Visit report: operator of packaging and converting lines, with its own repair workshop.

They need a brushless AC servo motor for the feed and indexing axes. With the builders who equip their lines, demand is 3,000 a year.

**Duty**
- 26.8 N m continuous at standstill, 61 N m for one second, and 5.3 kW at 3000 rpm, from 400 V class drives.
- The axes start and stop all day, so rotor inertia must stay under 0.0025 kg m². They also creep, so the motor must turn smoothly by hand and at low speed.
- The axes are level and need no holding brake.
- The belt pulley puts 1 kN radially on the middle of the shaft end and 350 N along it, either way.
- Bearings: 15,000 hours at that load and full speed. Balance: G2.5.

**Fit**
- IEC 60072-1 flange FF165: pilot 130 j6, four 12 mm holes on a 165 mm circle.
- Shaft end 28 j6, reaching 60 mm from the mounting face, plain for a clamping hub, with an M10 thread.
- No more than 160 mm wide, 320 mm behind the mounting face without the cables' plugs, and 125 mm above the shaft's axis with them plugged in. At most 23 kg, for two people to lift.
- The existing cables end in M23 plugs, one for power and one for feedback. They arrive from the front on some machines and from the rear on others.
- The drives read sine/cosine signals with absolute position within one turn, and a contact that opens when the winding is too hot.

**Surroundings**
- Paper dust, 40 °C air, IP50. The motor bolts to an aluminium plate about 300 mm square.
- A few stations have oil mist, and the workshop wants to be able to add a shaft seal there.

**Repair**
- The workshop changes position sensors and bearings itself. It wants the sensor out without drawing the rotor, and no soldering.

## Design

**1. A long, slim rotor that drives the shaft directly**

At 3000 rpm, 5.3 kW is 5,300 / 314 = 16.9 N m. The hard cases are therefore 26.8 N m at standstill, which sets the heat, and 61 N m for a second.

A half-size motor with a 2:1 gear would have to run at 6000 rpm, and its teeth would add backlash and one more thing to repair. I drive directly.

For a given torque, stack length falls with the square of rotor diameter, while inertia rises with the square. Two limits bracket the choice:
- An 80 mm rotor has about 0.0022 x (80/65)² = 0.0033 kg m², which is too much.
- A 55 mm rotor needs a stack of 152.4 x (65/55)² = 213 mm, and the motor grows to about 335 mm. That is too long.

I take 65 mm over the magnets and a 152.4 mm stack. Peak shear in the air gap is 61 / (2π x 0.033² x 0.1524) = 58 kPa.

**2. Eight poles, twelve teeth, three skewed hubs**

Twelve teeth with one coil each keep the end turns short. With eight poles, cogging repeats every 15°. Three steel hubs stand 5° apart, so their cogging largely cancels. Two pairs of keyways in one hub design give all three positions.

Each hub carries two rows of eight NdFeB magnets, placed by milled lugs and bonded. At 3000 rpm a magnet pulls outward with 0.018 x 314² x 0.030 = about 53 N. Over 460 mm² of bond that is 0.12 MPa, where hot epoxy bears several, and a 0.4 mm aramid band secures it. The band is 65.8 mm across in a 67 mm bore, which leaves a gap of 0.6 mm.

**3. Coils wound outside the stator**

One-piece laminations would have to be wound through narrow slot mouths. Twelve loose teeth would make a poor round bore for a 0.6 mm gap. I use a star of teeth, open outward and joined at the bore by 0.6 mm bridges. Finished coils slide on from outside, and a yoke ring with dovetail grooves closes the star. The bridges leak some flux: at 2 T, each carries 0.6 x 152.6 mm² x 2 T = 0.18 mWb past the rotor.

A coil has 24 turns of 1.8 mm wire, and four in series make a phase. At 14.8 A rms the wire carries 14.8 / 2.54 = 5.8 A/mm², and the winding loses 3 x 14.8² x 0.24 Ω = 158 W when cold.

The flux alternates at 200 Hz, so the sheets are 0.35 mm thick. In 0.5 mm sheet the eddy loss would double, as (0.5/0.35)².

**4. Getting the heat out without a fan**

A fan would clog with paper dust. The yoke, 130.2 mm outside, is shrunk into a 130 mm bore in an aluminium extrusion. Aluminium outgrows steel here by about 0.0015 mm per kelvin, so the grip lasts to about 155 °C. Both winding heads are potted in heat-conducting epoxy.

**5. Bearings that let the housing grow**

The front bearing carries 1,000 x 251.5 / 202 = 1,245 N. It is a 6306, clamped in the front bell, and it locates the shaft.

Over 80 K the housing outgrows the shaft by about 0.2 mm between the bearings, so the rear 6205 slides. Two nested wave springs press it forward with 400 N cold and about 355 N hot, just above the 350 N thrust, and an O-ring stops its outer ring from creeping. It sits inside the potted winding head, so it adds no length of its own.

The worst case is a forward pull, with 750 N of thrust on the front bearing. The equivalent load is about 2.0 kN, and a rating near 29.6 kN gives about 18,000 hours. The seals do not touch the inner rings, since rubbing lips would heat the shaft and the encoder.

The shaft is C45. In the front circlip groove, 28.6 mm across, bending is 40 N m / 2,297 mm³ = 17 MPa and peak shear 13 MPa. With notch factors of 5 and 3 that makes about 110 MPa, against some 200 MPa in fatigue.

**6. A square flange and two bells**

A round flange outside the 165 mm bolt circle would exceed 160 mm. A 142 mm square puts the bolts in its corners. The front bell has a 72 mm bore, 8 mm deep, for an optional seal that runs on the 30 mm journal.

**7. No wire ties the rear bell to the winding**

Copper links in a moulded tray join the coils. Three phase pins and a small header for the thermal switches are potted into the stator and stand through the rear bell's floor. Plugs fit on them from the encoder's room. Leads drawn through the bell would have to be freed from the receptacles at every rear bearing change.

Upright receptacles would pass 125 mm once a cable is plugged in. Angled M23 receptacles keep the top at 111 mm, and they swivel 180° outward and 25° inward. The wires lie in slack bows for this.

The encoder is a bought sine/cosine unit, screwed into the shaft. A flat spring-steel support holds its body against turning and gives way along the shaft.

**Making, at 3,000 a year**

- Bells: A356, gravity die-cast and machined. Their thick sections would trap pores in pressure die casting.
- Rear cover: A380, pressure die-cast.
- Housing: 6063-T6 extrusion, bored from both ends.
- Laminations: M270-35A, stamped in progressive dies and bonded.
- End caps, link tray, phase plug: PPS-GF40, moulded.
- Slot liners: PPSU film, die-cut and folded hot.
- Phase links: copper, stamped. The two star links are laser-cut.
- Shaft, hubs, balance rings: turned.
- Bearing retainer, torque support: laser-cut.
- Bought: bearings, magnets, band, encoder, receptacles, contacts, thermal switches, resin, seals, springs, keys, labels and screws.

**Assembly**

1. Bond the star and the yoke. Wind the coils on their bobbins, push them on to the teeth, and slide the warmed yoke over the dovetails.
2. Fit the thermal switches, tray and links, and crimp the joints.
3. Heat the housing to 200 °C, drop in the stator and pot both ends.
4. Build the rotor, magnetise and balance it, and press on the rear bearing.
5. Fit the front bearing and retainer to the front bell, press it on to the shaft, and fit the circlip.
6. Guide the rotor into the stator between centres, against the magnets' pull, and fit eight M5 screws.
7. Fit the rear bell, encoder, receptacles, plugs and cover, and stick on the labels.

**Service**

- The encoder comes out after four cover screws, one plug, the support's two post screws and its central screw, with the leads that cross it held aside.
- For the rear bearing, also undo the phase plug's screw, pull the phase and switch plugs and undo four M4 screws. Two M5 jacking threads push the bell off its O-ring.
- The front bearing needs the rotor drawn on the fixture, so I supply the workshop with one like that used in assembly. It is still to be designed.

**Check against the brief**

| Target | Verdict |
|---|---|
| 26.8 and 61 N m | To be tested; estimates are 27.2 N m at 21 A and 69 N m at 60 A, zero to peak |
| 5.3 kW at 3000 rpm, 400 V | To be tested; estimate 360 V |
| Inertia under 0.0025 kg m² | Met: hubs and core 0.00116, magnets 0.0008, the rest 0.0002, about 0.0022 |
| Smooth at low speed | To be tested |
| Shaft loads | Met: 110 of 200 MPa in the groove, notch included; the front bearing is held both ways, since the hot springs barely exceed the thrust |
| Bearings 15,000 h | Rating life met, about 18,000 h; grease life to be tested |
| G2.5 | To be tested on each rotor; the rings correct up to 65 g mm each |
| Flange, shaft end, M23 plugs, drive signals | Flange and shaft end met: 130 j6, four 12 mm holes on 165 mm; 28 j6 x 60 mm, M10. Plugs and signals open: the cables' pin layouts and the drives' encoder protocol must be asked for |
| Width 160, length 320, height 125 mm | Met: 142, 275 (about 290 with the receptacles turned to the rear) and 111 mm; about 113 mm over a 28 mm plug |
| 23 kg | Met: 20.2 kg |
| Cables from front or rear | Met: the receptacles turn 180° |
| IP50 | To be tested |
| 40 °C air | To be tested on the 300 mm plate; estimates are 97 to 112 °C at the housing and up to 113 °C at the encoder, whose limit is 115 °C |
| Seal can be added | Seat provided; heat and wear with a seal fitted to be tested |
| Sensor out without drawing the rotor, no soldering | Met: seven screws and a plug; a new encoder must be set to electrical zero, which a dimple in the shaft end marks |
| Bearings changed in the workshop | Rear to be tested, with a thin-clawed puller in the 7.6 mm between bearing and resin; front only with a centring fixture |

**Weak spots**

- The stall torque has little margin. At the worst standstill angle one phase carries 21 A steadily, or 8.3 A/mm². The 27.2 N m assumes magnets at 100 °C; above about 113 °C it falls short. Magnet and winding temperatures must be worked out; if too high, the stack must grow.
- The one-second peak puts 42 A rms through power pins rated 30 A and plug contacts rated 40 A. Their makers must state one-second ratings that cover this, or the contacts must change.
- The encoder runs close to its temperature limit, and the housing, at 97 to 112 °C, is too hot to touch. A hot-surface label on each side warns of it, and the manual must tell the lines' builders to fence the motor off where hands can reach it, with its air left free. Whether they can is yet to be asked. A heat calculation must settle the encoder; if it runs too hot, the housing needs fins, with 10 mm a side free for them.
- The potted winding cannot be rewound, so a burnt one means a new housing and stator.

design.py (build123d, millimetres) builds the pieces and their assembly, and ends with product, the parts list, where each made piece names the folder of its shop programs. Its other words: bodies: what moves as one, the first standing still; joins: how the copies of a body hold; joints: a tree, each at 0 in the pose drawn; holds_by: the pair that keeps a setting, or hand, or load; cables: drawn only; order: each copy with the way it comes from, and how far; show: about six seconds of the product at work; stands: false if it is held, hung or bolted down; mounted: what a wall, door or bench holds; in_place: wound, tied or threaded where it sits; yearly: how many are made in a year; spec: the ratings, loads, sizes and flows of such a product; drives: what moves each axis; tools: tool points with their payload. Part 1 of 3:

FILE: design.py
"""Brushless AC servo motor, IEC flange FF165: 400 V, 26.8 N m, 3000 rpm, 5.3 kW, absolute encoder, no brake.

Pieces are built about the shaft's axis (z, rearward), with y up. A station is a distance behind the mounting face.
"""
from functools import cache
from math import atan2, cos, degrees, dist, hypot, radians, sin, tan

from build123d import *


# ---- Flange: IEC 60072-1 FF165, with pilot 130 j6
FLANGE, EAR_CHAMFER, EAR_BLEND, EAR_T = 142, 7, 4, 12
BOLT_CIRCLE, BOLT_HOLE = 165, 12
PILOT_D, PILOT_BORE, PILOT_H = 130, 119, 3
HUB_D, SHOULDER_D, SHOULDER_AT = 81, 95, 4.5
SEAL_BORE, SEAL_FLOOR, LIP_BORE = 72, 5, 64
RIB_W, RIB_TOP = 13, -2
PAD_D, PAD_AT, PAD_OFFSET = 7, 55.5, 9.5                # ejector pads beside the ribs
SCREW_X, SCREW_Y = 65, 42                               # bell screws, in the housing's ribs
NOTCH_R, NOTCH_FLOOR = 6.5, 7.5
RECESS_FLOOR, RECESS_FOOT, WEB_T = 20, 54, 3.5
STOCK, COVER_STOCK = 1.2, 0.6                           # on the machined faces of the bells, and of the cover

# ---- Housing
HOUSING_AT, HOUSING_L = 14, 210
HALF, RELIEF, RIB_CORNER, RELIEF_CORNER = 70, 47.5, 5, 6
GROOVE_FROM, GROOVE_TO, GROOVE_DEPTH = 16, 20, 1.5
STEP_AT, STEP_DEPTH = 35, 0.8
RAW_BORE, STATOR_BORE, SPIGOT_BORE, SPIGOT_SEAT = 128, 130, 133, 11
SPIGOT_L, SPIGOT_PLAY = 9.5, 0.07
CORD, ORING_GROOVE_W, ORING_GROOVE_DEPTH = 2, 2.65, 1.5
SPIGOT_GROOVE_AT = 3.5
GUIDE_ANGLE, GUIDE_W, GUIDE_FLOOR, GUIDE_PLAY = 300, 8.3, 66.1, 0.3     # an extruded groove clocks the stator, and stays under the O-rings' seats
DOWEL_D, DOWEL_L, DOWEL_IN, DOWEL_GRIP = 4, 16, 9, 0.02    # clocks the rear bell
M5_DEPTH, M4_DEPTH, M3_DEPTH = 12, 10.5, 7.5            # full thread

# ---- Rear bell and cover
REAR_AT = HOUSING_AT + HOUSING_L
FOOT_T, REAR_L = 8, 42
TOP_PAD, SIDE_PAD, CHAMFER_SUM = 37, 33.5, 100          # the slanted faces lie at x + y = CHAMFER_SUM
BODY_DRAFT = 1
SEAT_W, SEAT_TOP = 28, 75
ROOM_BORE, REAR_SPIGOT_BORE, REAR_HUB_D = 128, 123, 62
SHAFT_HOLE, WIRE_HOLE, WIRE_MOUTH, PLUG_HOLE = 26, 18, 19.5, 11   # the wires' holes are countersunk
REAR_CBORE, REAR_CBORE_DEPTH = 7.5, 4.2
POST_X, POST_Y, POST_D, POST_TOP = 45, 16, 7.5, 16      # carry the encoder's support
EARTH_R, EARTH_ANGLE, EARTH_D, EARTH_TOP = 55, 4, 9, 17    # the boss for the phase plug is as high
JACK_THREAD = 5                                         # two screws in these threads push the bell off its O-ring
COVER_AT = REAR_AT + REAR_L
COVER_T, COVER_H, COVER_WALL, DOME_D = 5, 9, 2.5, 108
COVER_PILOT_L, COVER_GROOVE_AT = 6.5, 1.85
COVER_SCREW_X, COVER_SCREW_Y, COVER_CBORE, COVER_CBORE_DEPTH = 64, 27, 6, 3.2
PRY_W, PRY_H, PRY_DEPTH = 8, 1.5, 3.5                   # two notches take a blade, to lever the cover off its O-ring

# ---- Bearings (bore, outside, width) and DIN 471 circlips
FRONT_BEARING, FRONT_BEARING_AT = (30, 72, 19), 10
REAR_BEARING, REAR_BEARING_AT = (25, 52, 15), 214
SEAT_PLAY, SEAT_GRIP = 0.02, 0.012                      # the rear bore is H7, the journals are k5
FRONT_SEAT = FRONT_BEARING[1] - 0.01                    # K7
RETAINER_BORE, RETAINER_D, RETAINER_T, RETAINER_SCREW_R, RETAINER_LOBE = 63, 82, 4, 43, 14
RETAINER_NIP, RETAINER_BOSS = 0.15, 9.5                 # the outer ring stands proud of the hub, so the retainer clamps it with about 5 kN
HUB_END = FRONT_BEARING_AT + FRONT_BEARING[2] - RETAINER_NIP
SHAFT_CLIP_T, SHAFT_CLIP_GROOVE, SHAFT_CLIP_W = 1.5, 28.6, 1.6
SPRING_ROOM, SPRING_T, SPRINGS = 3, 0.8, 2
CREEP_CORD, CREEP_GROOVE_D, CREEP_GROOVE_W, CREEP_AT = 1.5, 54.5, 2, 221   # an O-ring stops the sliding ring from creeping

# ---- Shaft: IEC 60072-1 end 28 j6, plain, with a DIN 332 centre M10
SHAFT_D, SHAFT_OUT, SHAFT_SHOULDER = 28, 60, -3
END_THREAD, END_THREAD_L, CENTRE_D = 10, 22, 13
DIMPLE_D, DIMPLE_R = 2, 10                              # electrical zero
COLLAR_D, CORE_D, NECK_D, TAIL_D, SHAFT_END = 39, 35, 32, 20, 235
CORE_GRIP, ROOT = 0.04, 0.5                             # the hubs' interference; the radius at each shoulder
KEY_W, KEY_H, KEY_L, KEYSEAT_DEPTH, KEYWAY_DEPTH = 8, 7, 160, 4, 3.3   # DIN 6885 A; two lie opposite each other, for balance
STUB_D, STUB_L, STUB_THREAD_L = 8, 10, 11               # the encoder's stub

# ---- Rotor
STACK_AT, STACK_L = 50, 152.4
POLES, HUBS, ROWS = 8, 3, 6
HUB_L, ROW_L = STACK_L / HUBS, STACK_L / ROWS
MAGNET_PLAY = 0.2                                       # along its row, so that no magnet reaches the skewed lugs of the next hub
ROTOR_HUB_D, ROTOR_D, MAGNET_ARC, SKEW, BOND = 56, 65, 40, 5, 0.04
BAND_T, MAGNET_EDGE = 0.4, 0.6
RIDGE_D, RIDGE_L, POCKET_FLOOR, POCKET_L, POCKET_CORNER = 59.5, 1.5, 27.6, 2, 1.3    # a ridge at each end of a hub is milled to eight lugs, which place the magnets
POCKET_ARC = MAGNET_ARC + 0.4
KEYWAYS = (0, 90 + SKEW)                                # two pairs: the second skews a hub one way, or the other if it is turned over
RING_BORE, ROTOR_CLIP_GROOVE = CORE_D + 0.02, 33       # the soft rings sit lightly, on the keys and inside a DIN 471 circlip
RING_D, RING_T, RING_HOLES, RING_THREAD, RING_HOLE_CIRCLE = 64, 5, 16, 5, 53

# ---- Stator: a star of teeth takes coils wound on bobbins, and a yoke ring closes it
TEETH, SHEETS, SHEET_T = 12, 436, 0.35                  # thin sheet, since the flux turns at 200 Hz
CORE_L = SHEETS * SHEET_T
STACK_END = STACK_AT + CORE_L
HALF_PITCH = 180 / TEETH
SHRINK_FIT = 0.2                                        # aluminium outgrows steel by 0.0015 a kelvin here, so it grips to 155 C; the frame stays under 125 C
AIR_BORE, YOKE_BORE, TOOTH_W, TIP_AT, COIL_END = 67, 117, 11, 36, 56
BRIDGE_T, BRIDGE_L, TIP_W = 0.6, 2.5, 13.6              # thin bridges join the teeth's tips
DOVETAIL_NECK, DOVETAIL_W, DOVETAIL_TOP, DOVETAIL_PLAY = 6, 7.2, 60, 0.02
FLANK_PLAY = 0.1                                        # a side: the warm yoke grows outward against the undercut; the resin fills it
LINER_T, LINER_BEND, SLOT_PLAY, LINER_LAP = 0.25, 0.5, 0.1, 5
OVERHANG, FLAP_OVERHANG = 3, 10                         # of the liner beyond the stack, and of its flap between the phases' end turns
LINER_L = CORE_L + 2 * OVERHANG
CAP_PLAY, CAP_WALL, CHEEK_T = 0.3, 1.8, 1.3
INNER_CHEEK, OUTER_CHEEK = (17, 10), (22, 14.5)         # width, and height over the stack
WIRE_D, WIRE_PITCH, LAYERS = 1.8, 1.92, (10, 8, 6)      # turns in each layer
WIRE_TOLERANCE = 0.02
FIRST_TURN, INNER_LAYER = 37.35, 6.8
LIFTS = (0, 1.2, 2.2, 3.9, 3.9)                         # at the rear, layers and the crossovers between them bridge each other
START_LEAD = (FIRST_TURN, INNER_LAYER)
END_LEAD = (FIRST_TURN + (LAYERS[0] - 1) * WIRE_PITCH, -INNER_LAYER - 2 * WIRE_PITCH)
TRAY_AT, TRAY_IN, TRAY_R, TRAY_FLOOR, TRAY_RIB, TRAY_RIB_H, LEAD_NOTCH = STACK_END + 19, 35, 58, 1.5, 1.1, 2, 2.6
LINK_T, LINK_W, LINK_BEND, LINK_STUB, LINK_PLAY, TAB_H = 1, 3, 1, 2, 0.15, 6
SPLICE_L, SPLICE_WALL = 4, 0.4
PHASE_LINK_BOW = 35                                     # degrees between its chord and each end
LINK_AT = TRAY_AT + TRAY_FLOOR
LEAD_END = LINK_AT + TAB_H
TERMINAL_TEETH, STAR_TEETH, SWITCH_TEETH = (10, 11, 0), (7, 8, 9), (8, 9, 10)
SWITCH_SIZE, SLEEVE_T, SWITCH_R, SWITCH_RISE = (15, 5.4, 2.4), 0.5, 40, 6.8
SWITCH_GROOVE = SWITCH_SIZE[1] + 2 * SLEEVE_T + 0.2
GROOVE_FLOOR = SWITCH_RISE - SWITCH_SIZE[2] / 2 - SLEEVE_T
POTTING_FRONT, POTTING_REAR, POTTING_BORE, POTTING_NECK, POTTING_STEP = STACK_AT - 16, LEAD_END + 1.5, AIR_BORE + 0.2, 60.7, STACK_END + 9

# ---- Plugs between the stator and the receptacles' wires
TERMINAL_D, TERMINAL_BARREL, TERMINAL_TIP = 3.6, 4.6, 242
CONTACT_D, CONTACT_L, CONTACT_GRIP = 5.2, 16, 0.06
TOWER_D, TOWER_AT, TOWER_L, TOWER_FLOOR, PLUG_FLANGE = 8, POTTING_REAR + 0.5, 18, 2, (10, 2)
HEADER_SIZE, HEADER_FOOT, HEADER_SOCKET, HEADER_PEG = (5, 7.5, 18), (7, 4), (3.2, 5.7, 7), 2

# ---- Encoder and its torque support
SUPPORT_AT, SUPPORT_T, SUPPORT_D, SUPPORT_HOLE = REAR_AT + POST_TOP, 1, 44, 18
LEAF_W, LEAF_L, LEAF_ROOT, LEAF_GAP, INNER_LEAF_AT = 2, 22, 8, 1.5, 27.5
FRAME_X, FRAME_Y, FRAME_CORNER, FRAME_BORE, FOOT_W = 39, 41, 16, 52, 9
ENCODER_AT = SUPPORT_AT + SUPPORT_T
ENCODER_D, ENCODER_BODY_L, ENCODER_L, ENCODER_SCREW_R = 50, 18, 29, 16
ENCODER_SHAFT_L, BOARD_AT, PLUG_AT = 16, 18, 22.6

# ---- Connectors: M23 x 1 angled receptacles on 25.8 mm flanges
CONNECTOR_X, CONNECTOR_AT, CONNECTOR_AXIS = 20, 249, 98.5
GASKET_FREE, GASKET_T = 1, 0.8
BASE_W, BASE_T, BASE_PITCH, BASE_THREAD = 25.8, 3.5, 19.8, 2.5
RELIEF_D, SKIRT_H = 5, 5                                # flutes in the base's skirt and the elbow's back let the screw heads pass
NECK_OD, NECK_H, SWIVEL_D, PASSAGE_D = 22, 10, 19.4, 16
ELBOW_D, ELBOW_FRONT = 25, 15
BARREL_D, BARREL_BORE, MOUTH = 23, 20, 40.5
ELBOW_H = CONNECTOR_AXIS - SEAT_TOP - GASKET_T
INSERT_BACK = 19

AXIS_HEIGHT = FLANGE / 2
UP = (Align.CENTER, Align.CENTER, Align.MIN)
DOWN = (Align.CENTER, Align.CENTER, Align.MAX)
TAP_DRILL = {2.5: 2.05, 3: 2.5, 4: 3.3, 5: 4.2, 10: 8.5}
PITCH = {2.5: 0.45, 3: 0.5, 4: 0.7, 5: 0.8, 10: 1.5}


def polar(r, angle):
    return r * cos(radians(angle)), r * sin(radians(angle))


def turned(point, angle):
    """The point (x, y, ...) turned about z."""
    c, s = polar(1, angle)
    return (point[0] * c - point[1] * s, point[0] * s + point[1] * c, *point[2:])


def four(x, y):
    return [(x, y), (-x, y), (-x, -y), (x, -y)]


def lean(depth, draft):
    return depth * tan(radians(draft))


def symmetric(quarter):
    """A whole outline from its corners in the first quadrant."""
    half = [*quarter, *((-p[0], *p[1:]) for p in reversed(quarter))]
    return [*half, *((p[0], -p[1], *p[2:]) for p in reversed(half))]


def outline(corners, plane=Plane.XY):
    """A sketch through corners (x, y) or (x, y, radius)."""
    with BuildSketch(plane) as sketch:
        Polygon(*[c[:2] for c in corners], align=None)
        for radius in {c[2] for c in corners if len(c) > 2}:
            spots = [Vector(*c[:2]) for c in corners if c[2:] == (radius,)]
            fillet([v for v in sketch.vertices() if any((Vector(v) - s).length < 1e-4 for s in spots)], radius)
    return sketch.sketch


def corners_of(face):
    """The vertices at which a flat face's edges meet at an angle."""
    ends = [(edge @ t, edge % t) for edge in face.edges() for t in (0, 1)]
    ways = lambda vertex: [way for point, way in ends if (point - Vector(vertex)).length < 1e-4]
    return [v for v in face.vertices() if ways(v)[0].cross(ways(v)[1]).length > 0.05]


def section(*corners):
    """A half section (radius, z) to revolve about z."""
    return outline(corners, Plane.XZ)


def drill_depth(d, thread_l):
    return thread_l + 3 * PITCH[d]


@cache
def tapped(d, thread_l):
    """The room of a blind tapped hole, from z = 0 downward."""
    core, deep = TAP_DRILL[d] / 2, drill_depth(d, thread_l)
    with BuildPart() as hole:
        revolve(section((0, 0), (d / 2, 0), (d / 2, -thread_l), (core, -thread_l), (core, -deep), (0, -deep - lean(core, 20))))
    return hole.part


FRONT_SCREWS = four(SCREW_X, SCREW_Y) + four(SCREW_Y, SCREW_X)
REAR_SCREWS = four(SCREW_X, SCREW_Y)
COVER_SCREWS = four(COVER_SCREW_X, COVER_SCREW_Y)
BASE_SCREWS = four(BASE_PITCH / 2, BASE_PITCH / 2)
DIAGONALS = [45 + 90 * k for k in range(4)]
BOLTS = [polar(BOLT_CIRCLE / 2, angle) for angle in DIAGONALS]
POSTS = [(POST_X, POST_Y), (-POST_X, POST_Y)]
JACKS, DOWEL = [(SCREW_Y, SCREW_X), (-SCREW_Y, -SCREW_X)], (-SCREW_Y, SCREW_X)
RETAINER_SCREWS = [polar(RETAINER_SCREW_R, angle - 45) for angle in DIAGONALS]
EARTH = polar(EARTH_R, EARTH_ANGLE)
TOOTH_ANGLES = [2 * HALF_PITCH * k for k in range(TEETH)]
PHASE_LEADS = [turned(END_LEAD, TOOTH_ANGLES[k]) for k in TERMINAL_TEETH]
TERMINAL_R, TERMINAL_ANGLE = hypot(*END_LEAD), degrees(atan2(*PHASE_LEADS[0][::-1]))
HEADER_ANGLE = TERMINAL_ANGLE - HALF_PITCH
HEADER, PLUG_BOSS = polar(TERMINAL_R, HEADER_ANGLE), polar(TERMINAL_R, TERMINAL_ANGLE + HALF_PITCH)
PLUG_HOLES = [*PHASE_LEADS, HEADER]
ENCODER_SCREWS = [polar(ENCODER_SCREW_R, angle) for angle in DIAGONALS]
SPIGOT_R = (SPIGOT_BORE - SPIGOT_PLAY) / 2
GROOVE_R = SPIGOT_BORE / 2 - ORING_GROOVE_DEPTH

CROSS = [(HALF, RELIEF, RIB_CORNER), (RELIEF, RELIEF, RELIEF_CORNER), (RELIEF, HALF, RIB_CORNER)]
SIDE_GROOVES = [(HALF, GROOVE_FROM - 1, 0.6), (HALF - GROOVE_DEPTH, GROOVE_FROM + 0.5, 0.6), (HALF - GROOVE_DEPTH, GROOVE_TO - 0.5, 0.6),
                (HALF - STEP_DEPTH, GROOVE_TO + 0.3, 0.6), (HALF - STEP_DEPTH, STEP_AT - 0.8, 0.6), (HALF, STEP_AT, 0.6)]
FLANGE_OUTLINE = symmetric([(FLANGE / 2, FLANGE / 2 - EAR_CHAMFER, EAR_BLEND), (FLANGE / 2 - EAR_CHAMFER, FLANGE / 2, EAR_BLEND)])
HOUSING_OUTLINE = symmetric(SIDE_GROOVES + CROSS)
REAR_OUTLINE = symmetric([(HALF, SIDE_PAD, 3), (CHAMFER_SUM - SIDE_PAD - 1.5, SIDE_PAD + 1.5, 1.5), (TOP_PAD, CHAMFER_SUM - TOP_PAD, 1.5), (TOP_PAD, HALF, 2.5)])


def spigot(face, way, length, groove_at, r, groove_r):
    """Corners of a turned spigot, from its shoulder at z = face to its tip, with O-ring groove and lead-in."""
    steps = [(r, 0), (r, groove_at), (groove_r, groove_at), (groove_r, groove_at + ORING_GROOVE_W), (r, groove_at + ORING_GROOVE_W), (r, length - 0.6), (r - 0.6, length)]
    return [(radius, face + way * z) for radius, z in steps]


# ======================================================================== bells, housing and cover

@cache
def front_casting():
    """The front bell as it leaves the die. It parts at the back of the ears; z is the station."""
    front, back, tip = -PILOT_H - STOCK, RECESS_FLOOR + WEB_T, HOUSING_AT + SPIGOT_L + STOCK
    seat_r, rib_h = FRONT_BEARING[1] / 2 - STOCK, RECESS_FLOOR + 1 - RIB_TOP
    with BuildPart() as bell:
        extrude(outline(FLANGE_OUTLINE, Plane.XY.offset(EAR_T)), amount=-EAR_T - STOCK, taper=1.4)
        extrude(outline(symmetric(CROSS), Plane.XY.offset(EAR_T)), amount=HOUSING_AT - EAR_T + STOCK, dir=(0, 0, 1), taper=3)
        # pilot, spigot and bearing hub
        revolve(section((0, front), (PILOT_D / 2 + STOCK - 0.1, front), (PILOT_D / 2 + STOCK + 0.1, -STOCK, 0.8), (HALF - 2, -STOCK), (HALF - 1, HOUSING_AT + STOCK),
                        (SPIGOT_R + STOCK + 0.2, HOUSING_AT + STOCK, 0.8), (SPIGOT_R + STOCK - 0.2, tip), (PILOT_BORE / 2 + 3, tip), (PILOT_BORE / 2 + 2, back), (0, back)))
        revolve(section((0, back), (HUB_D / 2 + 0.55, back), (HUB_D / 2 + 0.15, HUB_END + STOCK), (0, HUB_END + STOCK)))
        revolve(section((0, front), (SEAL_BORE / 2 - STOCK + 0.2, front), (SEAL_BORE / 2 - STOCK - 0.3, SEAL_FLOOR - STOCK, 1), (LIP_BORE / 2 - STOCK + 0.1, SEAL_FLOOR - STOCK),
                        (LIP_BORE / 2 - STOCK - 0.1, (SEAL_FLOOR + FRONT_BEARING_AT) / 2), (LIP_BORE / 2 - STOCK + 0.1, FRONT_BEARING_AT + STOCK),
                        (seat_r - 0.5, FRONT_BEARING_AT + STOCK, 1), (seat_r + 0.35, HUB_END + STOCK), (0, HUB_END + STOCK)), mode=Mode.SUBTRACT)
        # the recess between hub and pilot, its ribs and their ejector pads
        revolve(section((HUB_D / 2, front), (HUB_D / 2 + 0.5, SHOULDER_AT, 1), (SHOULDER_D / 2, SHOULDER_AT, 1), (RECESS_FOOT, RECESS_FLOOR, 1.5), (PILOT_BORE / 2 - 0.9, RECESS_FLOOR, 1.5),
                        (PILOT_BORE / 2 - 0.55, EAR_T), (PILOT_BORE / 2 - 0.3, SHOULDER_AT), (PILOT_BORE / 2 - 0.1, RIB_TOP + 0.5), (PILOT_BORE / 2, front)), mode=Mode.SUBTRACT)
        grow = lean(rib_h, 2)
        flank = [(HUB_D / 2 - 2, RIB_W / 2 + grow), (PAD_AT - PAD_D / 2 - grow, RIB_W / 2 + grow, 1), (PAD_AT - PAD_D / 2 - grow, PAD_OFFSET + PAD_D / 2 + grow, PAD_D / 2 + grow),
                 (PILOT_BORE / 2 + 2, PAD_OFFSET + PAD_D / 2 + grow)]
        rib = [*((x, -y, *r) for x, y, *r in flank), *reversed(flank)]
        for angle in DIAGONALS:
            extrude(outline([turned(c, angle) for c in rib], Plane.XY.offset(RECESS_FLOOR + 1)), amount=-rib_h, taper=2)
        with Locations(*[turned((PAD_AT + 0.3, side * PAD_OFFSET, RIB_TOP), angle) for angle in DIAGONALS for side in (1, -1)]):
            Cone(PAD_D / 2 - 0.8, PAD_D / 2 - 1.2, 0.3, align=UP, mode=Mode.SUBTRACT)
        # the shoulder is hollow from behind
        revolve(section((HUB_D / 2 + 1.1, SHOULDER_AT + WEB_T, 1), (SHOULDER_D / 2 - 2.6, SHOULDER_AT + WEB_T, 1), (RECESS_FOOT - 2.4, back), (HUB_D / 2 + 0.55, back)), mode=Mode.SUBTRACT)
        # bosses for the retainer's screws, between the ribs
        boss_h = HUB_END + STOCK - SHOULDER_AT - WEB_T + 0.3
        with Locations(*[(x, y, HUB_END + STOCK) for x, y in RETAINER_SCREWS]):
            Cone(RETAINER_BOSS / 2 + lean(boss_h, 2), RETAINER_BOSS / 2, boss_h, align=DOWN)
        # notches for the screw heads, one on each side of every ear
        notch = NOTCH_R + 0.3
        corner = Vector(SCREW_X, SCREW_Y) + Vector(*polar(notch / sin(radians(30)), 165))
        flanks = [tuple(corner + Vector(*polar(34, a)))[:2] for a in (-45, 15)]
        one = [(corner.X, corner.Y, notch), *flanks]
        for corners in (one, [(y, x, *r) for x, y, *r in reversed(one)]):
            for k in range(4):
                extrude(outline([turned(c, 90 * k) for c in corners], Plane.XY.offset(-STOCK)), amount=NOTCH_FLOOR + STOCK, dir=(0, 0, 1), taper=3, mode=Mode.SUBTRACT)
        with Locations(*[(x, y, -STOCK) for x, y in BOLTS]):
            Cone(BOLT_HOLE / 2 - 1, BOLT_HOLE / 2 - 1.6, EAR_T + STOCK, align=UP, mode=Mode.SUBTRACT)
    return bell.part


def make_front_bell():
    seat_r, tip = FRONT_SEAT / 2, HOUSING_AT + SPIGOT_L
    with BuildPart() as bell:
        add(front_casting())
        # mounting face, pilot and the seat for an optional shaft seal
        revolve(section((0, -10), (FLANGE, -10), (FLANGE, 0), (PILOT_D / 2, 0), (PILOT_D / 2, 0.5 - PILOT_H), (PILOT_D / 2 - 0.5, -PILOT_H),
                        (SEAL_BORE / 2 + 0.5, -PILOT_H), (SEAL_BORE / 2, 0.5 - PILOT_H), (SEAL_BORE / 2, SEAL_FLOOR), (0, SEAL_FLOOR)), mode=Mode.SUBTRACT)
        # lip and bearing seat
        revolve(section((0, 0), (LIP_BORE / 2, 0), (LIP_BORE / 2, FRONT_BEARING_AT), (seat_r, FRONT_BEARING_AT), (seat_r, HUB_END - 0.5), (seat_r + 0.5, HUB_END),
                        (RECESS_FOOT, HUB_END), (RECESS_FOOT, HUB_END + 5), (0, HUB_END + 5)), mode=Mode.SUBTRACT)
        with Locations(*[(x, y, HUB_END) for x, y in RETAINER_SCREWS]):
            add(tapped(4, M4_DEPTH), mode=Mode.SUBTRACT)
        # joint face and spigot
        revolve(section((FLANGE, HOUSING_AT), *spigot(HOUSING_AT, 1, SPIGOT_L, SPIGOT_GROOVE_AT, SPIGOT_R, GROOVE_R), (PILOT_BORE / 2, tip), (PILOT_BORE / 2, tip + 5), (FLANGE, tip + 5)), mode=Mode.SUBTRACT)
        with Locations(*BOLTS):
            Hole(BOLT_HOLE / 2)
        with Locations(*FRONT_SCREWS):
            Hole(5.5 / 2)
    return bell.part


SUNK_HEAD = 9        # ISO 10642 M4


def retainer_blank():
    with BuildSketch() as blank:
        Circle(RETAINER_D / 2)
        with Locations(*RETAINER_SCREWS):
            Circle(RETAINER_LOBE / 2)
        fillet([v for v in blank.vertices() if abs(hypot(v.X, v.Y) - RETAINER_D / 2) < 0.01], RETAINER_LOBE / 2)
        Circle(RETAINER_BORE / 2, mode=Mode.SUBTRACT)
    return blank.sketch


def make_bearing_retainer():
    """Clamps the front bearing's outer ring against the bell's lip."""
    with BuildPart() as retainer:
        extrude(retainer_blank(), amount=RETAINER_T)
        with Locations(*[(x, y, RETAINER_T) for x, y in RETAINER_SCREWS]):
            CounterSinkHole(4.5 / 2, SUNK_HEAD / 2, counter_sink_angle=90)
    return retainer.part


def guide(play):
    """The groove in the housing's bore, or, smaller by the play, the tongue on the yoke."""
    root, top, half = RAW_BORE / 2 - 2, GUIDE_FLOOR - play / 2, (GUIDE_W - play) / 2
    return [turned(c, GUIDE_ANGLE) for c in ((root, -half), (top, -half, 0.4), (top, half, 0.4), (root, half))]


def extrusion_bore():
    with BuildSketch() as bore:
        Circle(RAW_BORE / 2)
        add(outline(guide(0)))
    return bore.sketch


def make_housing():
    """An extrusion, bored for the stator, which stops on the shoulder that is left; z = 0 is its front end."""
    shoulder, seat_r = STACK_AT - HOUSING_AT, SPIGOT_BORE / 2
    with BuildPart() as housing:
        extrude(outline(HOUSING_OUTLINE), amount=HOUSING_L, dir=(0, 0, 1))
        extrude(extrusion_bore(), amount=HOUSING_L, dir=(0, 0, 1), mode=Mode.SUBTRACT)
        revolve(section((0, 0), (seat_r + 0.7, 0), (seat_r, 1.5), (seat_r, SPIGOT_SEAT), (0, SPIGOT_SEAT)), mode=Mode.SUBTRACT)
        revolve(section((0, shoulder), (STATOR_BORE / 2, shoulder), (STATOR_BORE / 2, HOUSING_L - SPIGOT_SEAT - 3), (seat_r, HOUSING_L - SPIGOT_SEAT), (seat_r, HOUSING_L - 1.5),
                        (seat_r + 0.7, HOUSING_L), (0, HOUSING_L)), mode=Mode.SUBTRACT)
        with Locations(*FRONT_SCREWS):
            add(tapped(5, M5_DEPTH), rotation=(180, 0, 0), mode=Mode.SUBTRACT)
        with Locations(*[(x, y, HOUSING_L) for x, y in REAR_SCREWS]):
            add(tapped(4, M4_DEPTH), mode=Mode.SUBTRACT)
        with Locations((*DOWEL, HOUSING_L)):
            Cylinder((DOWEL_D - DOWEL_GRIP) / 2, DOWEL_IN + 1, align=DOWN, mode=Mode.SUBTRACT)
    return housing.part


def make_dowel():
    """ISO 2338."""
    with BuildPart() as dowel:
        Cylinder(DOWEL_D / 2, DOWEL_L, align=UP)
        chamfer(dowel.edges().filter_by(GeomType.CIRCLE), 0.4)
    return dowel.part


SEAT_Z = CONNECTOR_AT - REAR_AT
SEATS = [Plane((x, SEAT_TOP, SEAT_Z), x_dir=(1, 0, 0), z_dir=(0, 1, 0)) for x in (CONNECTOR_X, -CONNECTOR_X)]
REAR_HUB_AT = REAR_BEARING_AT - REAR_AT - 1
SPRING_FLOOR = REAR_BEARING_AT + REAR_BEARING[2] + SPRING_ROOM - REAR_AT
ROOM_FLOOR = FOOT_T + WEB_T
BOSSES = [*((post, POST_D, POST_TOP) for post in POSTS), (PLUG_BOSS, POST_D, EARTH_TOP), (EARTH, EARTH_D, EARTH_TOP)]


def wire_hole(seat):
    """The cored passage from a connector's seat into the room."""
    return Solid.make_cone(WIRE_HOLE / 2, WIRE_HOLE / 2 - 0.9, 24, Plane(seat.offset(STOCK).origin, seat.x_dir, -seat.z_dir))


@cache
def rear_casting():
    """The rear bell as it leaves the die. It parts behind the foot, and a slide forms the connector seats; z = 0 is the joint face."""
    tip, end, seat_r = -SPIGOT_L - STOCK, REAR_L + STOCK, REAR_BEARING[1] / 2 - STOCK
    with BuildPart() as bell:
        # the foot carries on the housing's outline
        shrink = 1 - lean(FOOT_T + STOCK, 2) / HALF
        loft([outline([tuple(v * shrink for v in c) for c in HOUSING_OUTLINE], Plane.XY.offset(-STOCK)), outline(HOUSING_OUTLINE, Plane.XY.offset(FOOT_T))], ruled=True)
        extrude(outline(REAR_OUTLINE, Plane.XY.offset(FOOT_T)), amount=end - FOOT_T, dir=(0, 0, 1), taper=BODY_DRAFT)
        for seat in SEATS:
            with BuildSketch(seat.offset(-8)):
                RectangleRounded(SEAT_W + 0.7, SEAT_W + 0.7, 3)
            extrude(amount=8 + STOCK, taper=2.5)
            add(wire_hole(seat), mode=Mode.SUBTRACT)
        revolve(section((0, 0), (HALF - 1.1, 0), (HALF - 1.1, -STOCK), (SPIGOT_R + STOCK + 0.2, -STOCK, 0.8), (SPIGOT_R + STOCK - 0.2, tip),
                        (REAR_HUB_D / 2, tip), (REAR_HUB_D / 2 - 0.1, REAR_HUB_AT - STOCK), (0, REAR_HUB_AT - STOCK)))
        # the hollow over the coil ends, the bearing's bore, and the encoder's room
        revolve(section((REAR_SPIGOT_BORE / 2 + 0.8, tip), (REAR_SPIGOT_BORE / 2, FOOT_T, 1.5), (REAR_HUB_D / 2 + 0.7, FOOT_T, 1), (REAR_HUB_D / 2, tip)), mode=Mode.SUBTRACT)
        revolve(section((0, REAR_HUB_AT - STOCK), (seat_r + 0.35, REAR_HUB_AT - STOCK), (seat_r - 0.35, SPRING_FLOOR - STOCK, 1), (SHAFT_HOLE / 2 + 0.1, SPRING_FLOOR - STOCK), (SHAFT_HOLE / 2, FOOT_T),
                        (SHAFT_HOLE / 2 + 0.3, ROOM_FLOOR), (ROOM_BORE / 2 - 2, ROOM_FLOOR, 2), (ROOM_BORE / 2 - 1, end), (0, end)), mode=Mode.SUBTRACT)
        with BuildSketch(Plane.XY.offset(ROOM_FLOOR - 0.5)):
            with PolarLocations(46, 6, EARTH_ANGLE):
                Rectangle(36, 2.7)
        extrude(amount=3.5, taper=4)
        for (x, y), d, top in BOSSES:
            with Locations((x, y, FOOT_T + 1)):
                Cone(d / 2 + lean(top - FOOT_T, 2.5), d / 2, top + STOCK - FOOT_T - 1, align=UP)
    return bell.part


def make_rear_bell():
    seat_r, room_r, pilot_end = (REAR_BEARING[1] + SEAT_PLAY) / 2, ROOM_BORE / 2, REAR_L - COVER_PILOT_L - 0.5
    creep = [CREEP_AT - REAR_AT + side * CREEP_GROOVE_W / 2 for side in (-1, 1)]
    with BuildPart() as bell:
        add(rear_casting())
        # joint face, spigot and bearing seat
        revolve(section((FLANGE, 0), *spigot(0, -1, SPIGOT_L, SPIGOT_GROOVE_AT, SPIGOT_R, GROOVE_R), (REAR_HUB_D / 2 + 3, -SPIGOT_L), (REAR_HUB_D / 2 + 3, REAR_HUB_AT),
                        (seat_r + 0.7, REAR_HUB_AT), (seat_r, REAR_HUB_AT + 0.7), (seat_r, creep[0]), (CREEP_GROOVE_D / 2, creep[0]), (CREEP_GROOVE_D / 2, creep[1]),
                        (seat_r, creep[1]), (seat_r, SPRING_FLOOR), (0, SPRING_FLOOR), (0, -20), (FLANGE, -20)), mode=Mode.SUBTRACT)
        # face and bore for the cover
        revolve(section((0, pilot_end), (room_r, pilot_end), (room_r, REAR_L - 1.2), (room_r + 0.6, REAR_L), (FLANGE, REAR_L), (FLANGE, REAR_L + 5), (0, REAR_L + 5)), mode=Mode.SUBTRACT)
        with Locations(*[(x, y, REAR_L) for x, y in COVER_SCREWS]):
            add(tapped(3, M3_DEPTH), mode=Mode.SUBTRACT)
        with Locations(*[(x, y, FOOT_T) for x, y in REAR_SCREWS]):
            Cylinder(REAR_CBORE / 2, REAR_CBORE_DEPTH, align=DOWN, mode=Mode.SUBTRACT)
            Cylinder(4.5 / 2, FOOT_T, align=DOWN, mode=Mode.SUBTRACT)
        with Locations(*JACKS):
            Cylinder(JACK_THREAD / 2, FOOT_T, align=UP, mode=Mode.SUBTRACT)
        with Locations(DOWEL):
            Cylinder(DOWEL_D / 2 + 0.1, FOOT_T, align=UP, mode=Mode.SUBTRACT)
        # the stator's terminals and header stand through the floor
        with Locations(*[(x, y, FOOT_T + WEB_T / 2) for x, y in PLUG_HOLES]):
            Cylinder(PLUG_HOLE / 2, 3 * WEB_T, mode=Mode.SUBTRACT)
        for spot, d, top in BOSSES:
            with Locations((*spot, top)):
                Cylinder(d / 2 + 0.5, 2 * STOCK, align=UP, mode=Mode.SUBTRACT)
                Cylinder((4 if spot == EARTH else 3) / 2, top - FOOT_T, align=DOWN, mode=Mode.SUBTRACT)
        for seat in SEATS:
            with Locations(seat):
                Box(SEAT_W + 2, SEAT_W + 2, 2 * STOCK, align=UP, mode=Mode.SUBTRACT)
                Cone(0, WIRE_MOUTH / 2, WIRE_MOUTH / 2, align=DOWN, mode=Mode.SUBTRACT)
                with Locations(*BASE_SCREWS):
                    add(tapped(BASE_THREAD, M3_DEPTH), mode=Mode.SUBTRACT)
    return bell.part


COVER_PILOT_R = (ROOM_BORE - 0.1) / 2
COVER_GROOVE_R = ROOM_BORE / 2 - ORING_GROOVE_DEPTH


def pry_notches():
    """They open to two opposite slanted sides of the cover's joint face."""
    inner, long = CHAMFER_SUM * cos(radians(45)) - lean(REAR_L - FOOT_T, BODY_DRAFT) - PRY_DEPTH, 3 * PRY_DEPTH
    with BuildPart() as notches:
        with BuildSketch(Plane.XY.offset(-COVER_STOCK)):
            with PolarLocations(inner + long / 2, 2, 45):
                RectangleRounded(long, PRY_W + 0.4, 1)
        extrude(amount=COVER_STOCK + PRY_H, taper=5)
    return notches.part


@cache
def cover_casting():
    """The cover as it leaves the die; z = 0 is the joint face."""
    tip, inside, dome_r = -COVER_PILOT_L - COVER_STOCK, COVER_H - COVER_WALL, DOME_D / 2
    with BuildPart() as cover:
        with BuildSketch(Plane.XY.offset(-COVER_STOCK)):
            add(outline(REAR_OUTLINE))
            offset(amount=-lean(REAR_L - FOOT_T, BODY_DRAFT))
        extrude(amount=COVER_T + COVER_STOCK, dir=(0, 0, 1), taper=2.5)
        fillet(cover.faces().sort_by(Axis.Z)[-1].edges(), 1.2)
        revolve(section((0, tip), (COVER_PILOT_R + COVER_STOCK - 0.2, tip), (COVER_PILOT_R + COVER_STOCK + 0.2, -COVER_STOCK, 0.8), (HALF - 3, -COVER_STOCK), (HALF - 3, 1), (dome_r + COVER_H - 1, 1), (dome_r, COVER_H, 4), (0, COVER_H)))
        revolve(section((0, tip), (COVER_GROOVE_R - 2, tip), (COVER_GROOVE_R - 2.5, -0.5, 3), (dome_r - 1, inside, 2), (0, inside)), mode=Mode.SUBTRACT)
        add(pry_notches(), mode=Mode.SUBTRACT)
    return cover.part


def make_rear_cover():
    with BuildPart() as cover:
        add(cover_casting())
        revolve(section((FLANGE, 0), *spigot(0, -1, COVER_PILOT_L, COVER_GROOVE_AT, COVER_PILOT_R, COVER_GROOVE_R), (0, -COVER_PILOT_L), (0, -12), (FLANGE, -12)), mode=Mode.SUBTRACT)
        with Locations(*[(x, y, COVER_T) for x, y in COVER_SCREWS]):
            CounterBoreHole(3.4 / 2, COVER_CBORE / 2, COVER_CBORE_DEPTH)
    return cover.part


# ======================================================================== rotor

COLLAR_END = STACK_AT - RING_T
ROTOR_CLIP_AT = STACK_AT + STACK_L + RING_T + 0.2
ROTOR_CLIP_END = ROTOR_CLIP_AT + SHAFT_CLIP_W
CORE_END, NECK_AT = ROTOR_CLIP_END + 3, REAR_BEARING_AT - 0.5
KEY_AT = STACK_AT + STACK_L / 2
SHAFT_CLIP_AT = FRONT_BEARING_AT - SHAFT_CLIP_W
JOURNAL_R, REAR_JOURNAL_R, CORE_R = (FRONT_BEARING[0] + SEAT_GRIP) / 2, (REAR_BEARING[0] + SEAT_GRIP) / 2, (CORE_D + CORE_GRIP) / 2
FRONT_BEARING_END, REAR_BEARING_END = FRONT_BEARING_AT + FRONT_BEARING[2], REAR_BEARING_AT + REAR_BEARING[2]


def make_shaft():
    """z is the station."""
    tip, r = -SHAFT_OUT, SHAFT_D / 2
    with BuildPart() as shaft:
        revolve(section((0, tip), (r - 0.7, tip), (r, tip + 0.7), (r, SHAFT_SHOULDER, ROOT), (JOURNAL_R - 0.3, SHAFT_SHOULDER), (JOURNAL_R, SHAFT_SHOULDER + 0.3),
                        (JOURNAL_R, SHAFT_CLIP_AT), (SHAFT_CLIP_GROOVE / 2, SHAFT_CLIP_AT), (SHAFT_CLIP_GROOVE / 2, FRONT_BEARING_AT), (JOURNAL_R, FRONT_BEARING_AT),
                        (JOURNAL_R, FRONT_BEARING_END, ROOT), (COLLAR_D / 2 - 0.5, FRONT_BEARING_END), (COLLAR_D / 2, FRONT_BEARING_END + 0.5), (COLLAR_D / 2, COLLAR_END),
                        (CORE_R, COLLAR_END, ROOT), (CORE_R, ROTOR_CLIP_AT), (ROTOR_CLIP_GROOVE / 2, ROTOR_CLIP_AT), (ROTOR_CLIP_GROOVE / 2, ROTOR_CLIP_END), (CORE_R, ROTOR_CLIP_END),
                        (CORE_R, CORE_END), (NECK_D / 2, NECK_AT), (NECK_D / 2, REAR_BEARING_AT), (REAR_JOURNAL_R, REAR_BEARING_AT, ROOT),
                        (REAR_JOURNAL_R, REAR_BEARING_END), (REAR_JOURNAL_R - 0.6, REAR_BEARING_END + 1.5), (TAIL_D / 2, REAR_BEARING_END + 1.5, ROOT),
                        (TAIL_D / 2, SHAFT_END - 0.5), (TAIL_D / 2 - 0.5, SHAFT_END), (0, SHAFT_END)))
        with BuildSketch(*[Plane((0, side * (CORE_D / 2 - KEYSEAT_DEPTH), KEY_AT), x_dir=(0, 0, 1), z_dir=(0, side, 0)) for side in (1, -1)]):
            SlotOverall(KEY_L, KEY_W)
        extrude(amount=KEY_H, mode=Mode.SUBTRACT)
        with Locations((0, 0, tip)):
            add(tapped(END_THREAD, END_THREAD_L), rotation=(180, 0, 0), mode=Mode.SUBTRACT)
            Cone(CENTRE_D / 2, 0, lean(CENTRE_D / 2, 60), align=UP, mode=Mode.SUBTRACT)
            with Locations((0, DIMPLE_R)):
                Cone(DIMPLE_D / 2, 0, lean(DIMPLE_D / 2, 31), align=UP, mode=Mode.SUBTRACT)
        # reamed seat and thread for the encoder
        with Locations((0, 0, SHAFT_END)):
            Cone(0, STUB_D / 2 + 0.7, lean(STUB_D / 2 + 0.7, 60), align=DOWN, mode=Mode.SUBTRACT)
            add(tapped(4, STUB_L + 2 + STUB_THREAD_L), mode=Mode.SUBTRACT)
            Cylinder(STUB_D / 2, STUB_L + 2, align=DOWN, mode=Mode.SUBTRACT)
    return shaft.part


def make_key():
    with BuildPart() as key:
        with BuildSketch(Plane((0, CORE_D / 2 - KEYSEAT_DEPTH, 0), x_dir=(0, 0, 1), z_dir=(0, 1, 0))):
            SlotOverall(KEY_L, KEY_W)
        extrude(amount=KEY_H)
    return key.part


def bush(bore, outside, length, lead=0.7, edge=0.3):
    """The half section of a turned ring with a lead-in at both ends of its bore."""
    a, b = bore / 2, outside / 2
    return section((a + lead, 0), (b - edge, 0), (b, edge), (b, length - edge), (b - edge, length), (a + lead, length), (a, length - lead), (a, lead))


KEYWAY_SPAN = CORE_D + 2 * KEYWAY_DEPTH


def make_rotor_hub():
    """Carries two rows of magnets; one pole lies along x."""
    seat, ridge = ROTOR_HUB_D / 2, RIDGE_D / 2
    with BuildPart() as hub:
        revolve(bush(CORE_D, RIDGE_D, HUB_L))
        revolve(section((seat, RIDGE_L), (ridge + 1, RIDGE_L), (ridge + 1, HUB_L - RIDGE_L), (seat, HUB_L - RIDGE_L)), mode=Mode.SUBTRACT)
        with BuildSketch(Plane.XY, Plane.XY.offset(HUB_L - POCKET_L)) as pockets:
            for pole in range(POLES):
                Polygon((0, 0), *(polar(ridge + 3, 360 / POLES * pole + side * POCKET_ARC / 2) for side in (-1, 1)), align=None)
            Circle(POCKET_FLOOR, mode=Mode.SUBTRACT)
            fillet([v for v in pockets.vertices() if hypot(v.X, v.Y) < seat and abs(v.Y) > 1], POCKET_CORNER)
        extrude(amount=POCKET_L, dir=(0, 0, 1), mode=Mode.SUBTRACT)
        for angle in KEYWAYS:
            Box(KEYWAY_SPAN, KEY_W, HUB_L, rotation=(0, 0, angle), align=UP, mode=Mode.SUBTRACT)
    return hub.part


RING_SPOTS = [polar(RING_HOLE_CIRCLE / 2, 360 / RING_HOLES * (k + 0.5)) for k in range(RING_HOLES)]


def make_balance_ring():
    """The balancing machine fills its threads with M5 x 5 set screws as needed: 13 g mm each, up to 65 g mm a ring; G2.5 leaves 20."""
    with BuildPart() as ring:
        revolve(bush(RING_BORE, RING_D, RING_T))
        Box(KEYWAY_SPAN, KEY_W, RING_T, align=UP, mode=Mode.SUBTRACT)
        with Locations(*RING_SPOTS):
            Hole(RING_THREAD / 2)
    return ring.part


def make_magnet():
    a, b, length = ROTOR_HUB_D / 2 + BOND, ROTOR_D / 2, ROW_L - MAGNET_PLAY
    with BuildPart() as magnet:
        revolve(outline([(a, 0), (b, 0), (b, length), (a, length)], Plane.XZ.rotated((0, 0, -MAGNET_ARC / 2))), revolution_arc=MAGNET_ARC)
        chamfer(magnet.edges().filter_by(Axis.Z).group_by(Axis.X)[0], MAGNET_EDGE)
    return magnet.part


def make_band():
    with BuildPart() as band:
        Cylinder(ROTOR_D / 2 + BAND_T, STACK_L, align=UP)
        Hole(ROTOR_D / 2 + BOND / 2)
    return band.part


# ======================================================================== bearings, clips and spring

def race(size):
    """Pitch radius, ball radius, and the radii of the two rings' shoulders."""
    bore, outside, _ = size
    pitch, ball = (bore + outside) / 4, 0.145 * (outside - bore)
    return pitch, ball, pitch - 0.66 * ball, pitch + 0.75 * ball


def bearing_ring(size, outer):
    pitch, ball, inner_r, outer_r = race(size)
    a, b, w = (outer_r, size[1] / 2, size[2]) if outer else (size[0] / 2, inner_r, size[2])
    near, far = (0.3, 1.1) if outer else (1.1, 0.3)
    with BuildPart() as ring:
        revolve(section((a, 0, near), (b, 0, far), (b, w, far), (a, w, near)))
        with Locations((0, 0, w / 2)):
            Torus(pitch, ball + 0.02, mode=Mode.SUBTRACT)
    return ring.part


def bearing_balls(size):
    """The balls in their cage."""
    pitch, ball, _, _ = race(size)
    with BuildPart() as balls:
        with Locations((0, 0, size[2] / 2)):
            Cylinder(pitch + 1.5, 1.6)
            Cylinder(pitch - 1.5, 1.6, mode=Mode.SUBTRACT)
            with PolarLocations(pitch, 8, 22.5):
                Sphere(ball)
    return balls.part


def bearing_seal(size):
    _, _, inner_r, outer_r = race(size)
    with BuildPart() as seal:
        revolve(section((inner_r + 0.1, 0.6), (inner_r + 2, 0.6), (inner_r + 2.5, 0.9), (outer_r - 2.5, 0.9), (outer_r - 2, 0.4), (outer_r, 0.4), (outer_r, 1.8), (inner_r + 0.1, 1.8)))
    return seal.part


def make_front_inner_ring():
    return bearing_ring(FRONT_BEARING, False)


def make_front_outer_ring():
    return bearing_ring(FRONT_BEARING, True)


def make_front_balls():
    return bearing_balls(FRONT_BEARING)


def make_front_seal():
    return bearing_seal(FRONT_BEARING)


def make_rear_inner_ring():
    return bearing_ring(REAR_BEARING, False)


def make_rear_outer_ring():
    return bearing_ring(REAR_BEARING, True)


def make_rear_balls():
    return bearing_balls(REAR_BEARING)


def make_rear_seal():
    return bearing_seal(REAR_BEARING)


def outer_circlip(groove, back):
    """DIN 471; back is its width opposite the gap."""
    r = groove / 2
    with BuildPart() as clip:
        with BuildSketch():
            with Locations((0, -0.7)):
                Circle(r + back - 0.7)
            with Locations(*[polar(r + 2.4, 90 + a) for a in (-12, 12)]):
                Circle(2.5)
                Circle(1, mode=Mode.SUBTRACT)
            Circle(r, mode=Mode.SUBTRACT)
            Rectangle(2.4, 2 * r, align=(Align.CENTER, Align.MIN), mode=Mode.SUBTRACT)
        extrude(amount=SHAFT_CLIP_T)
    return clip.part


def make_shaft_circlip():
    return outer_circlip(SHAFT_CLIP_GROOVE, 3.5)


def make_rotor_circlip():
    return outer_circlip(ROTOR_CLIP_GROOVE, 3.9)


def make_wave_spring():
    """Three waves, 4 high when free. Two nest in each other and give 400 N, more than the shaft's rated thrust of 350 N; drawn 0.2 into the bearing and the bell that they press apart."""
    outer_r, swing = REAR_BEARING[1] / 2 - 0.5, (SPRING_ROOM + 0.4 - SPRINGS * SPRING_T) / 2
    with BuildPart() as spring:
        for half in (0, 180):
            rims = [Edge.make_spline([Vector(*polar(r, a), swing - 0.2 + swing * cos(radians(3 * a))) for a in range(half, half + 181, 10)]) for r in (outer_r - 3.5, outer_r)]
            add(Solid.extrude(Face.make_surface_from_curves(*rims), (0, 0, SPRING_T)))
    return spring.part


def o_ring(bore, cord):
    with BuildPart() as ring:
        Torus((bore + cord) / 2, cord / 2)
    return ring.part


def make_bell_o_ring():
    return o_ring(2 * GROOVE_R, CORD)


def make_bearing_o_ring():
    return o_ring(CREEP_GROOVE_D - 2 * CREEP_CORD, CREEP_CORD)


def make_cover_o_ring():
    return o_ring(2 * COVER_GROOVE_R, CORD)


# ======================================================================== stator

def dovetail(play, flank_play=0):
    """The end of the tooth that lies along x, or, deeper and wider by the plays, its groove in the yoke."""
    root, neck, top, half = YOKE_BORE / 2 - 1, DOVETAIL_NECK / 2 + flank_play, DOVETAIL_TOP + play, DOVETAIL_W / 2 + flank_play
    return [(root, -neck), (YOKE_BORE / 2 + 0.2, -neck), (top - 0.3, -half), (top, 0.3 - half), (top, half - 0.3), (top - 0.3, half), (YOKE_BORE / 2 + 0.2, neck), (root, neck)]

def make_lamination():
    """The yoke ring. The housing's grip shrinks it on to the ends of the teeth."""
    with BuildPart() as lamination:
        with BuildSketch():
            Circle((STATOR_BORE + SHRINK_FIT) / 2)
            add(outline(guide(GUIDE_PLAY)))
            Circle(YOKE_BORE / 2, mode=Mode.SUBTRACT)
            with PolarLocations(0, TEETH):
                add(outline(dovetail(DOVETAIL_PLAY, FLANK_PLAY)), mode=Mode.SUBTRACT)
        extrude(amount=SHEET_T)
    return lamination.part


def slot_outline():
    """A slot lies along x. It is open outward, and shut toward the rotor by the bridge."""
    flank = [turned((x, -y, *r), HALF_PITCH) for x, y, *r in ((TIP_AT, TIP_W / 2), (TIP_AT, TOOTH_W / 2), (DOVETAIL_TOP + 1, TOOTH_W / 2))]
    side = [(AIR_BORE / 2 + BRIDGE_T, BRIDGE_L / 2, 0.4), *flank]
    return [*((x, -y, *r) for x, y, *r in reversed(side)), *side]


def make_tooth_lamination():
    """The star of teeth."""
    with BuildPart() as star:
        with BuildSketch():
            Circle(YOKE_BORE / 2 - DOVETAIL_PLAY)
            with PolarLocations(0, TEETH):
                add(outline(dovetail(0)))
            with PolarLocations(0, TEETH, HALF_PITCH):
                add(outline(slot_outline()), mode=Mode.SUBTRACT)
            Circle(AIR_BORE / 2, mode=Mode.SUBTRACT)
        extrude(amount=SHEET_T)
    return star.part


def liner_line(inset):
    """The corners of the liner's outer (0) or inner (LINER_T) face, beside the tooth that lies along x:
    from its short flap over the tooth's tip, up its flank and under the yoke, to the end of its long flap, which laps the short one."""
    c, s = polar(1, HALF_PITCH)
    near, far, flank, radius = TIP_AT + SLOT_PLAY + inset, COIL_END - SLOT_PLAY - inset, TOOTH_W / 2 + SLOT_PLAY + inset, LINER_BEND + LINER_T - inset
    outer, inner = SLOT_PLAY / 2 + inset, SLOT_PLAY + LINER_T + inset      # the flaps' distances from the middle of the slot
    flap_end = (TIP_AT + 1) / c
    return [turned((flap_end + LINER_LAP, -inner), HALF_PITCH), (near, (near * s - inner) / c, radius), (near, flank, radius), (far, flank, radius),
            (far, (far * s - outer) / c, radius), turned((flap_end, -outer), HALF_PITCH)]


FLAP_W = 18         # of the long flap, so much stands out between the end turns


def make_slot_liner():
    """Wraps one side of a coil all round, against the iron and against the next phase; z = 0 is its middle."""
    ends = [Vector(*liner_line(inset)[-1]) for inset in (0, LINER_T)]
    along = Vector(*polar(FLAP_W, HALF_PITCH))
    with BuildPart() as liner:
        extrude(outline([*liner_line(0), *reversed(liner_line(LINER_T))]), amount=LINER_L / 2, both=True)
        extrude(outline([(p.X, p.Y) for p in (*ends, ends[1] + along, ends[0] + along)]), amount=CORE_L / 2 + FLAP_OVERHANG, both=True)
    return liner.part


INNER_CHEEK_AT, OUTER_CHEEK_AT = TIP_AT - CHEEK_T / 2, COIL_END + CHEEK_T / 2


def make_end_cap():
    """One end of a coil's bobbin: a hollow saddle between two cheeks, with a groove for a thermal switch; z = 0 is the end of the stack."""
    half, long, middle = TOOTH_W / 2 + SLOT_PLAY, COIL_END - TIP_AT, (TIP_AT + COIL_END) / 2
    with BuildPart() as cap:
        with BuildSketch(Plane.YZ.offset(INNER_CHEEK_AT)):
            with Locations((0, OVERHANG + CAP_PLAY)):
                Circle(half)
                Rectangle(2 * half, 2 * half, align=(Align.CENTER, Align.MAX))
            with Locations((0, CAP_PLAY)):
                Rectangle(2 * half, GROOVE_FLOOR + 2, align=(Align.CENTER, Align.MIN), mode=Mode.INTERSECT)
        extrude(amount=long + CHEEK_T)
        for x, (width, height) in ((INNER_CHEEK_AT, INNER_CHEEK), (OUTER_CHEEK_AT, OUTER_CHEEK)):
            with BuildSketch(Plane.XY.offset(CAP_PLAY)):
                with Locations((x, 0)):
                    Rectangle(CHEEK_T, width)
            extrude(amount=height - CAP_PLAY, taper=0.6)
        with BuildSketch(Plane.XY.offset(GROOVE_FLOOR)):
            with Locations((TIP_AT + 1, 0)):
                Rectangle(long + CHEEK_T, SWITCH_GROOVE, align=(Align.MIN, Align.CENTER))
        extrude(amount=OUTER_CHEEK[1], taper=-1, mode=Mode.SUBTRACT)
        with BuildSketch(Plane.XY.offset(CAP_PLAY)):
            with Locations((middle, 0)):
                RectangleRounded(long - 1, 2 * (half - CAP_WALL), 1)
        extrude(amount=GROOVE_FLOOR - CAP_WALL - CAP_PLAY, taper=2, mode=Mode.SUBTRACT)
    return cap.part


def coil_course():
    """Where the wire lies in the slots (x, y), in the order of winding, and the z at which it turns from each run into the next."""
    rows = [FIRST_TURN + k * WIRE_PITCH for k in range(LAYERS[0])]
    course = [(layer, x, side) for layer, count in enumerate(LAYERS) for x in rows[-count:][::(-1) ** layer] for side in (1, -1)]
    turns = [CORE_L + OVERHANG + LIFTS[a[0] + b[0]] if k % 2 else -OVERHANG for k, (a, b) in enumerate(zip(course, course[1:]))]
    return [(x, side * (INNER_LAYER + layer * WIRE_PITCH)) for layer, x, side in course], turns


def make_coil():
    """Twenty-four turns round the tooth that lies along x; z = 0 is the front of the stack, and both leads stand out at the rear."""
    runs, turns = coil_course()
    lead = LEAD_END - STACK_AT
    with BuildPart() as coil:
        with BuildLine() as wire:
            for k, (run, a, b) in enumerate(zip(runs, [lead, *turns], [*turns, lead])):
                Line((*run, a), (*run, b))
                if k < len(turns):
                    TangentArc((*run, b), (*runs[k + 1], b), tangent=(0, 0, b - a))
        with BuildSketch(Plane.XY.offset(lead)):
            with Locations(START_LEAD):
                Circle((WIRE_D + WIRE_TOLERANCE) / 2)
        sweep(path=wire.wire())
    return coil.part


# A phase link runs from the outer lead of one coil to the inner lead of the third before it, so that all nine nest in one plane without crossing.
LINKED_TEETH = [k for k in range(TEETH) if k not in TERMINAL_TEETH]
PHASE_LINK = (END_LEAD, turned(START_LEAD, -90), PHASE_LINK_BOW)
STAR_LINK = (turned(START_LEAD, 2 * HALF_PITCH), START_LEAD, HALF_PITCH)
LINK_REACH = LINK_STUB + LINK_BEND + LINK_T + WIRE_D / 2      # from the end of a link's arc to the middle of its lead


def link_arc(first, second, bow):
    """A link lies along x between its two leads, and bows toward y. Returns its arc's centre and radius, and the frames at the arc's ends, x toward the leads."""
    c, s = polar(1, bow)
    x, y = dist(first, second) / 2 - LINK_REACH * c, LINK_REACH * s
    return (0, y - x / s * c), x / s, [Location((-x, y), 180 + bow), Location((x, y), -bow)]


def link_place(first, second, bow):
    return Location(((first[0] + second[0]) / 2, (first[1] + second[1]) / 2), degrees(atan2(second[1] - first[1], second[0] - first[0])))


def link_band(link, inside, outside):
    """A strip along the link's arc, between two distances from its middle line."""
    centre, radius, _ = link_arc(*link)
    with BuildSketch() as band:
        with Locations(centre):
            Circle(radius + outside)
            Circle(radius + inside, mode=Mode.SUBTRACT)
            Polygon((0, 0), polar(2 * radius, 90 - link[2]), polar(2 * radius, 90 + link[2]), align=None, mode=Mode.INTERSECT)
    return band.sketch


def bent_link(link):
    """A copper strip of 3 mm2 whose ends are bent up beside the leads."""
    inner, outer = LINK_STUB + LINK_BEND, LINK_STUB + LINK_BEND + LINK_T
    tab = [(0, 0), (outer, 0, LINK_BEND + LINK_T), (outer, TAB_H), (inner, TAB_H), (inner, LINK_T, LINK_BEND), (0, LINK_T)]
    with BuildPart() as strip:
        extrude(link_band(link, -LINK_W / 2, LINK_W / 2), amount=LINK_T)
        for end in link_arc(*link)[2]:
            extrude(outline(tab, Plane(end * Plane.XZ.location)), amount=LINK_W / 2, both=True)
    return strip.part


@cache
def make_phase_link():
    return bent_link(PHASE_LINK)


@cache
def make_star_link():
    return bent_link(STAR_LINK)


PHASE_LINKS = [Rot(0, 0, TOOTH_ANGLES[k]) * link_place(*PHASE_LINK) for k in LINKED_TEETH]
STAR_LINKS = [Rot(0, 0, TOOTH_ANGLES[k]) * link_place(*STAR_LINK) for k in STAR_TEETH[:2]]
PHASE_TABS, STAR_TABS = ([place * end * Pos(LINK_REACH, 0, TAB_H - SPLICE_L) for place in places for end in link_arc(*link)[2]]
                         for link, places in ((PHASE_LINK, PHASE_LINKS), (STAR_LINK, STAR_LINKS)))
SPLICES, STAR_SPLICE = [*PHASE_TABS, *STAR_TABS[1:3]], STAR_TABS[0]       # both star links meet at the middle lead
HEADER_PEGS = [(-1, -2), (-1, 2)]


def splice_outline(tabs):
    with BuildSketch() as band:
        with Locations(((tabs - 2) * LINK_T / 2, 0)):
            RectangleRounded(WIRE_D + tabs * LINK_T + 2 * SPLICE_WALL, LINK_W + 2 * SPLICE_WALL, 0.6)
    return band.sketch
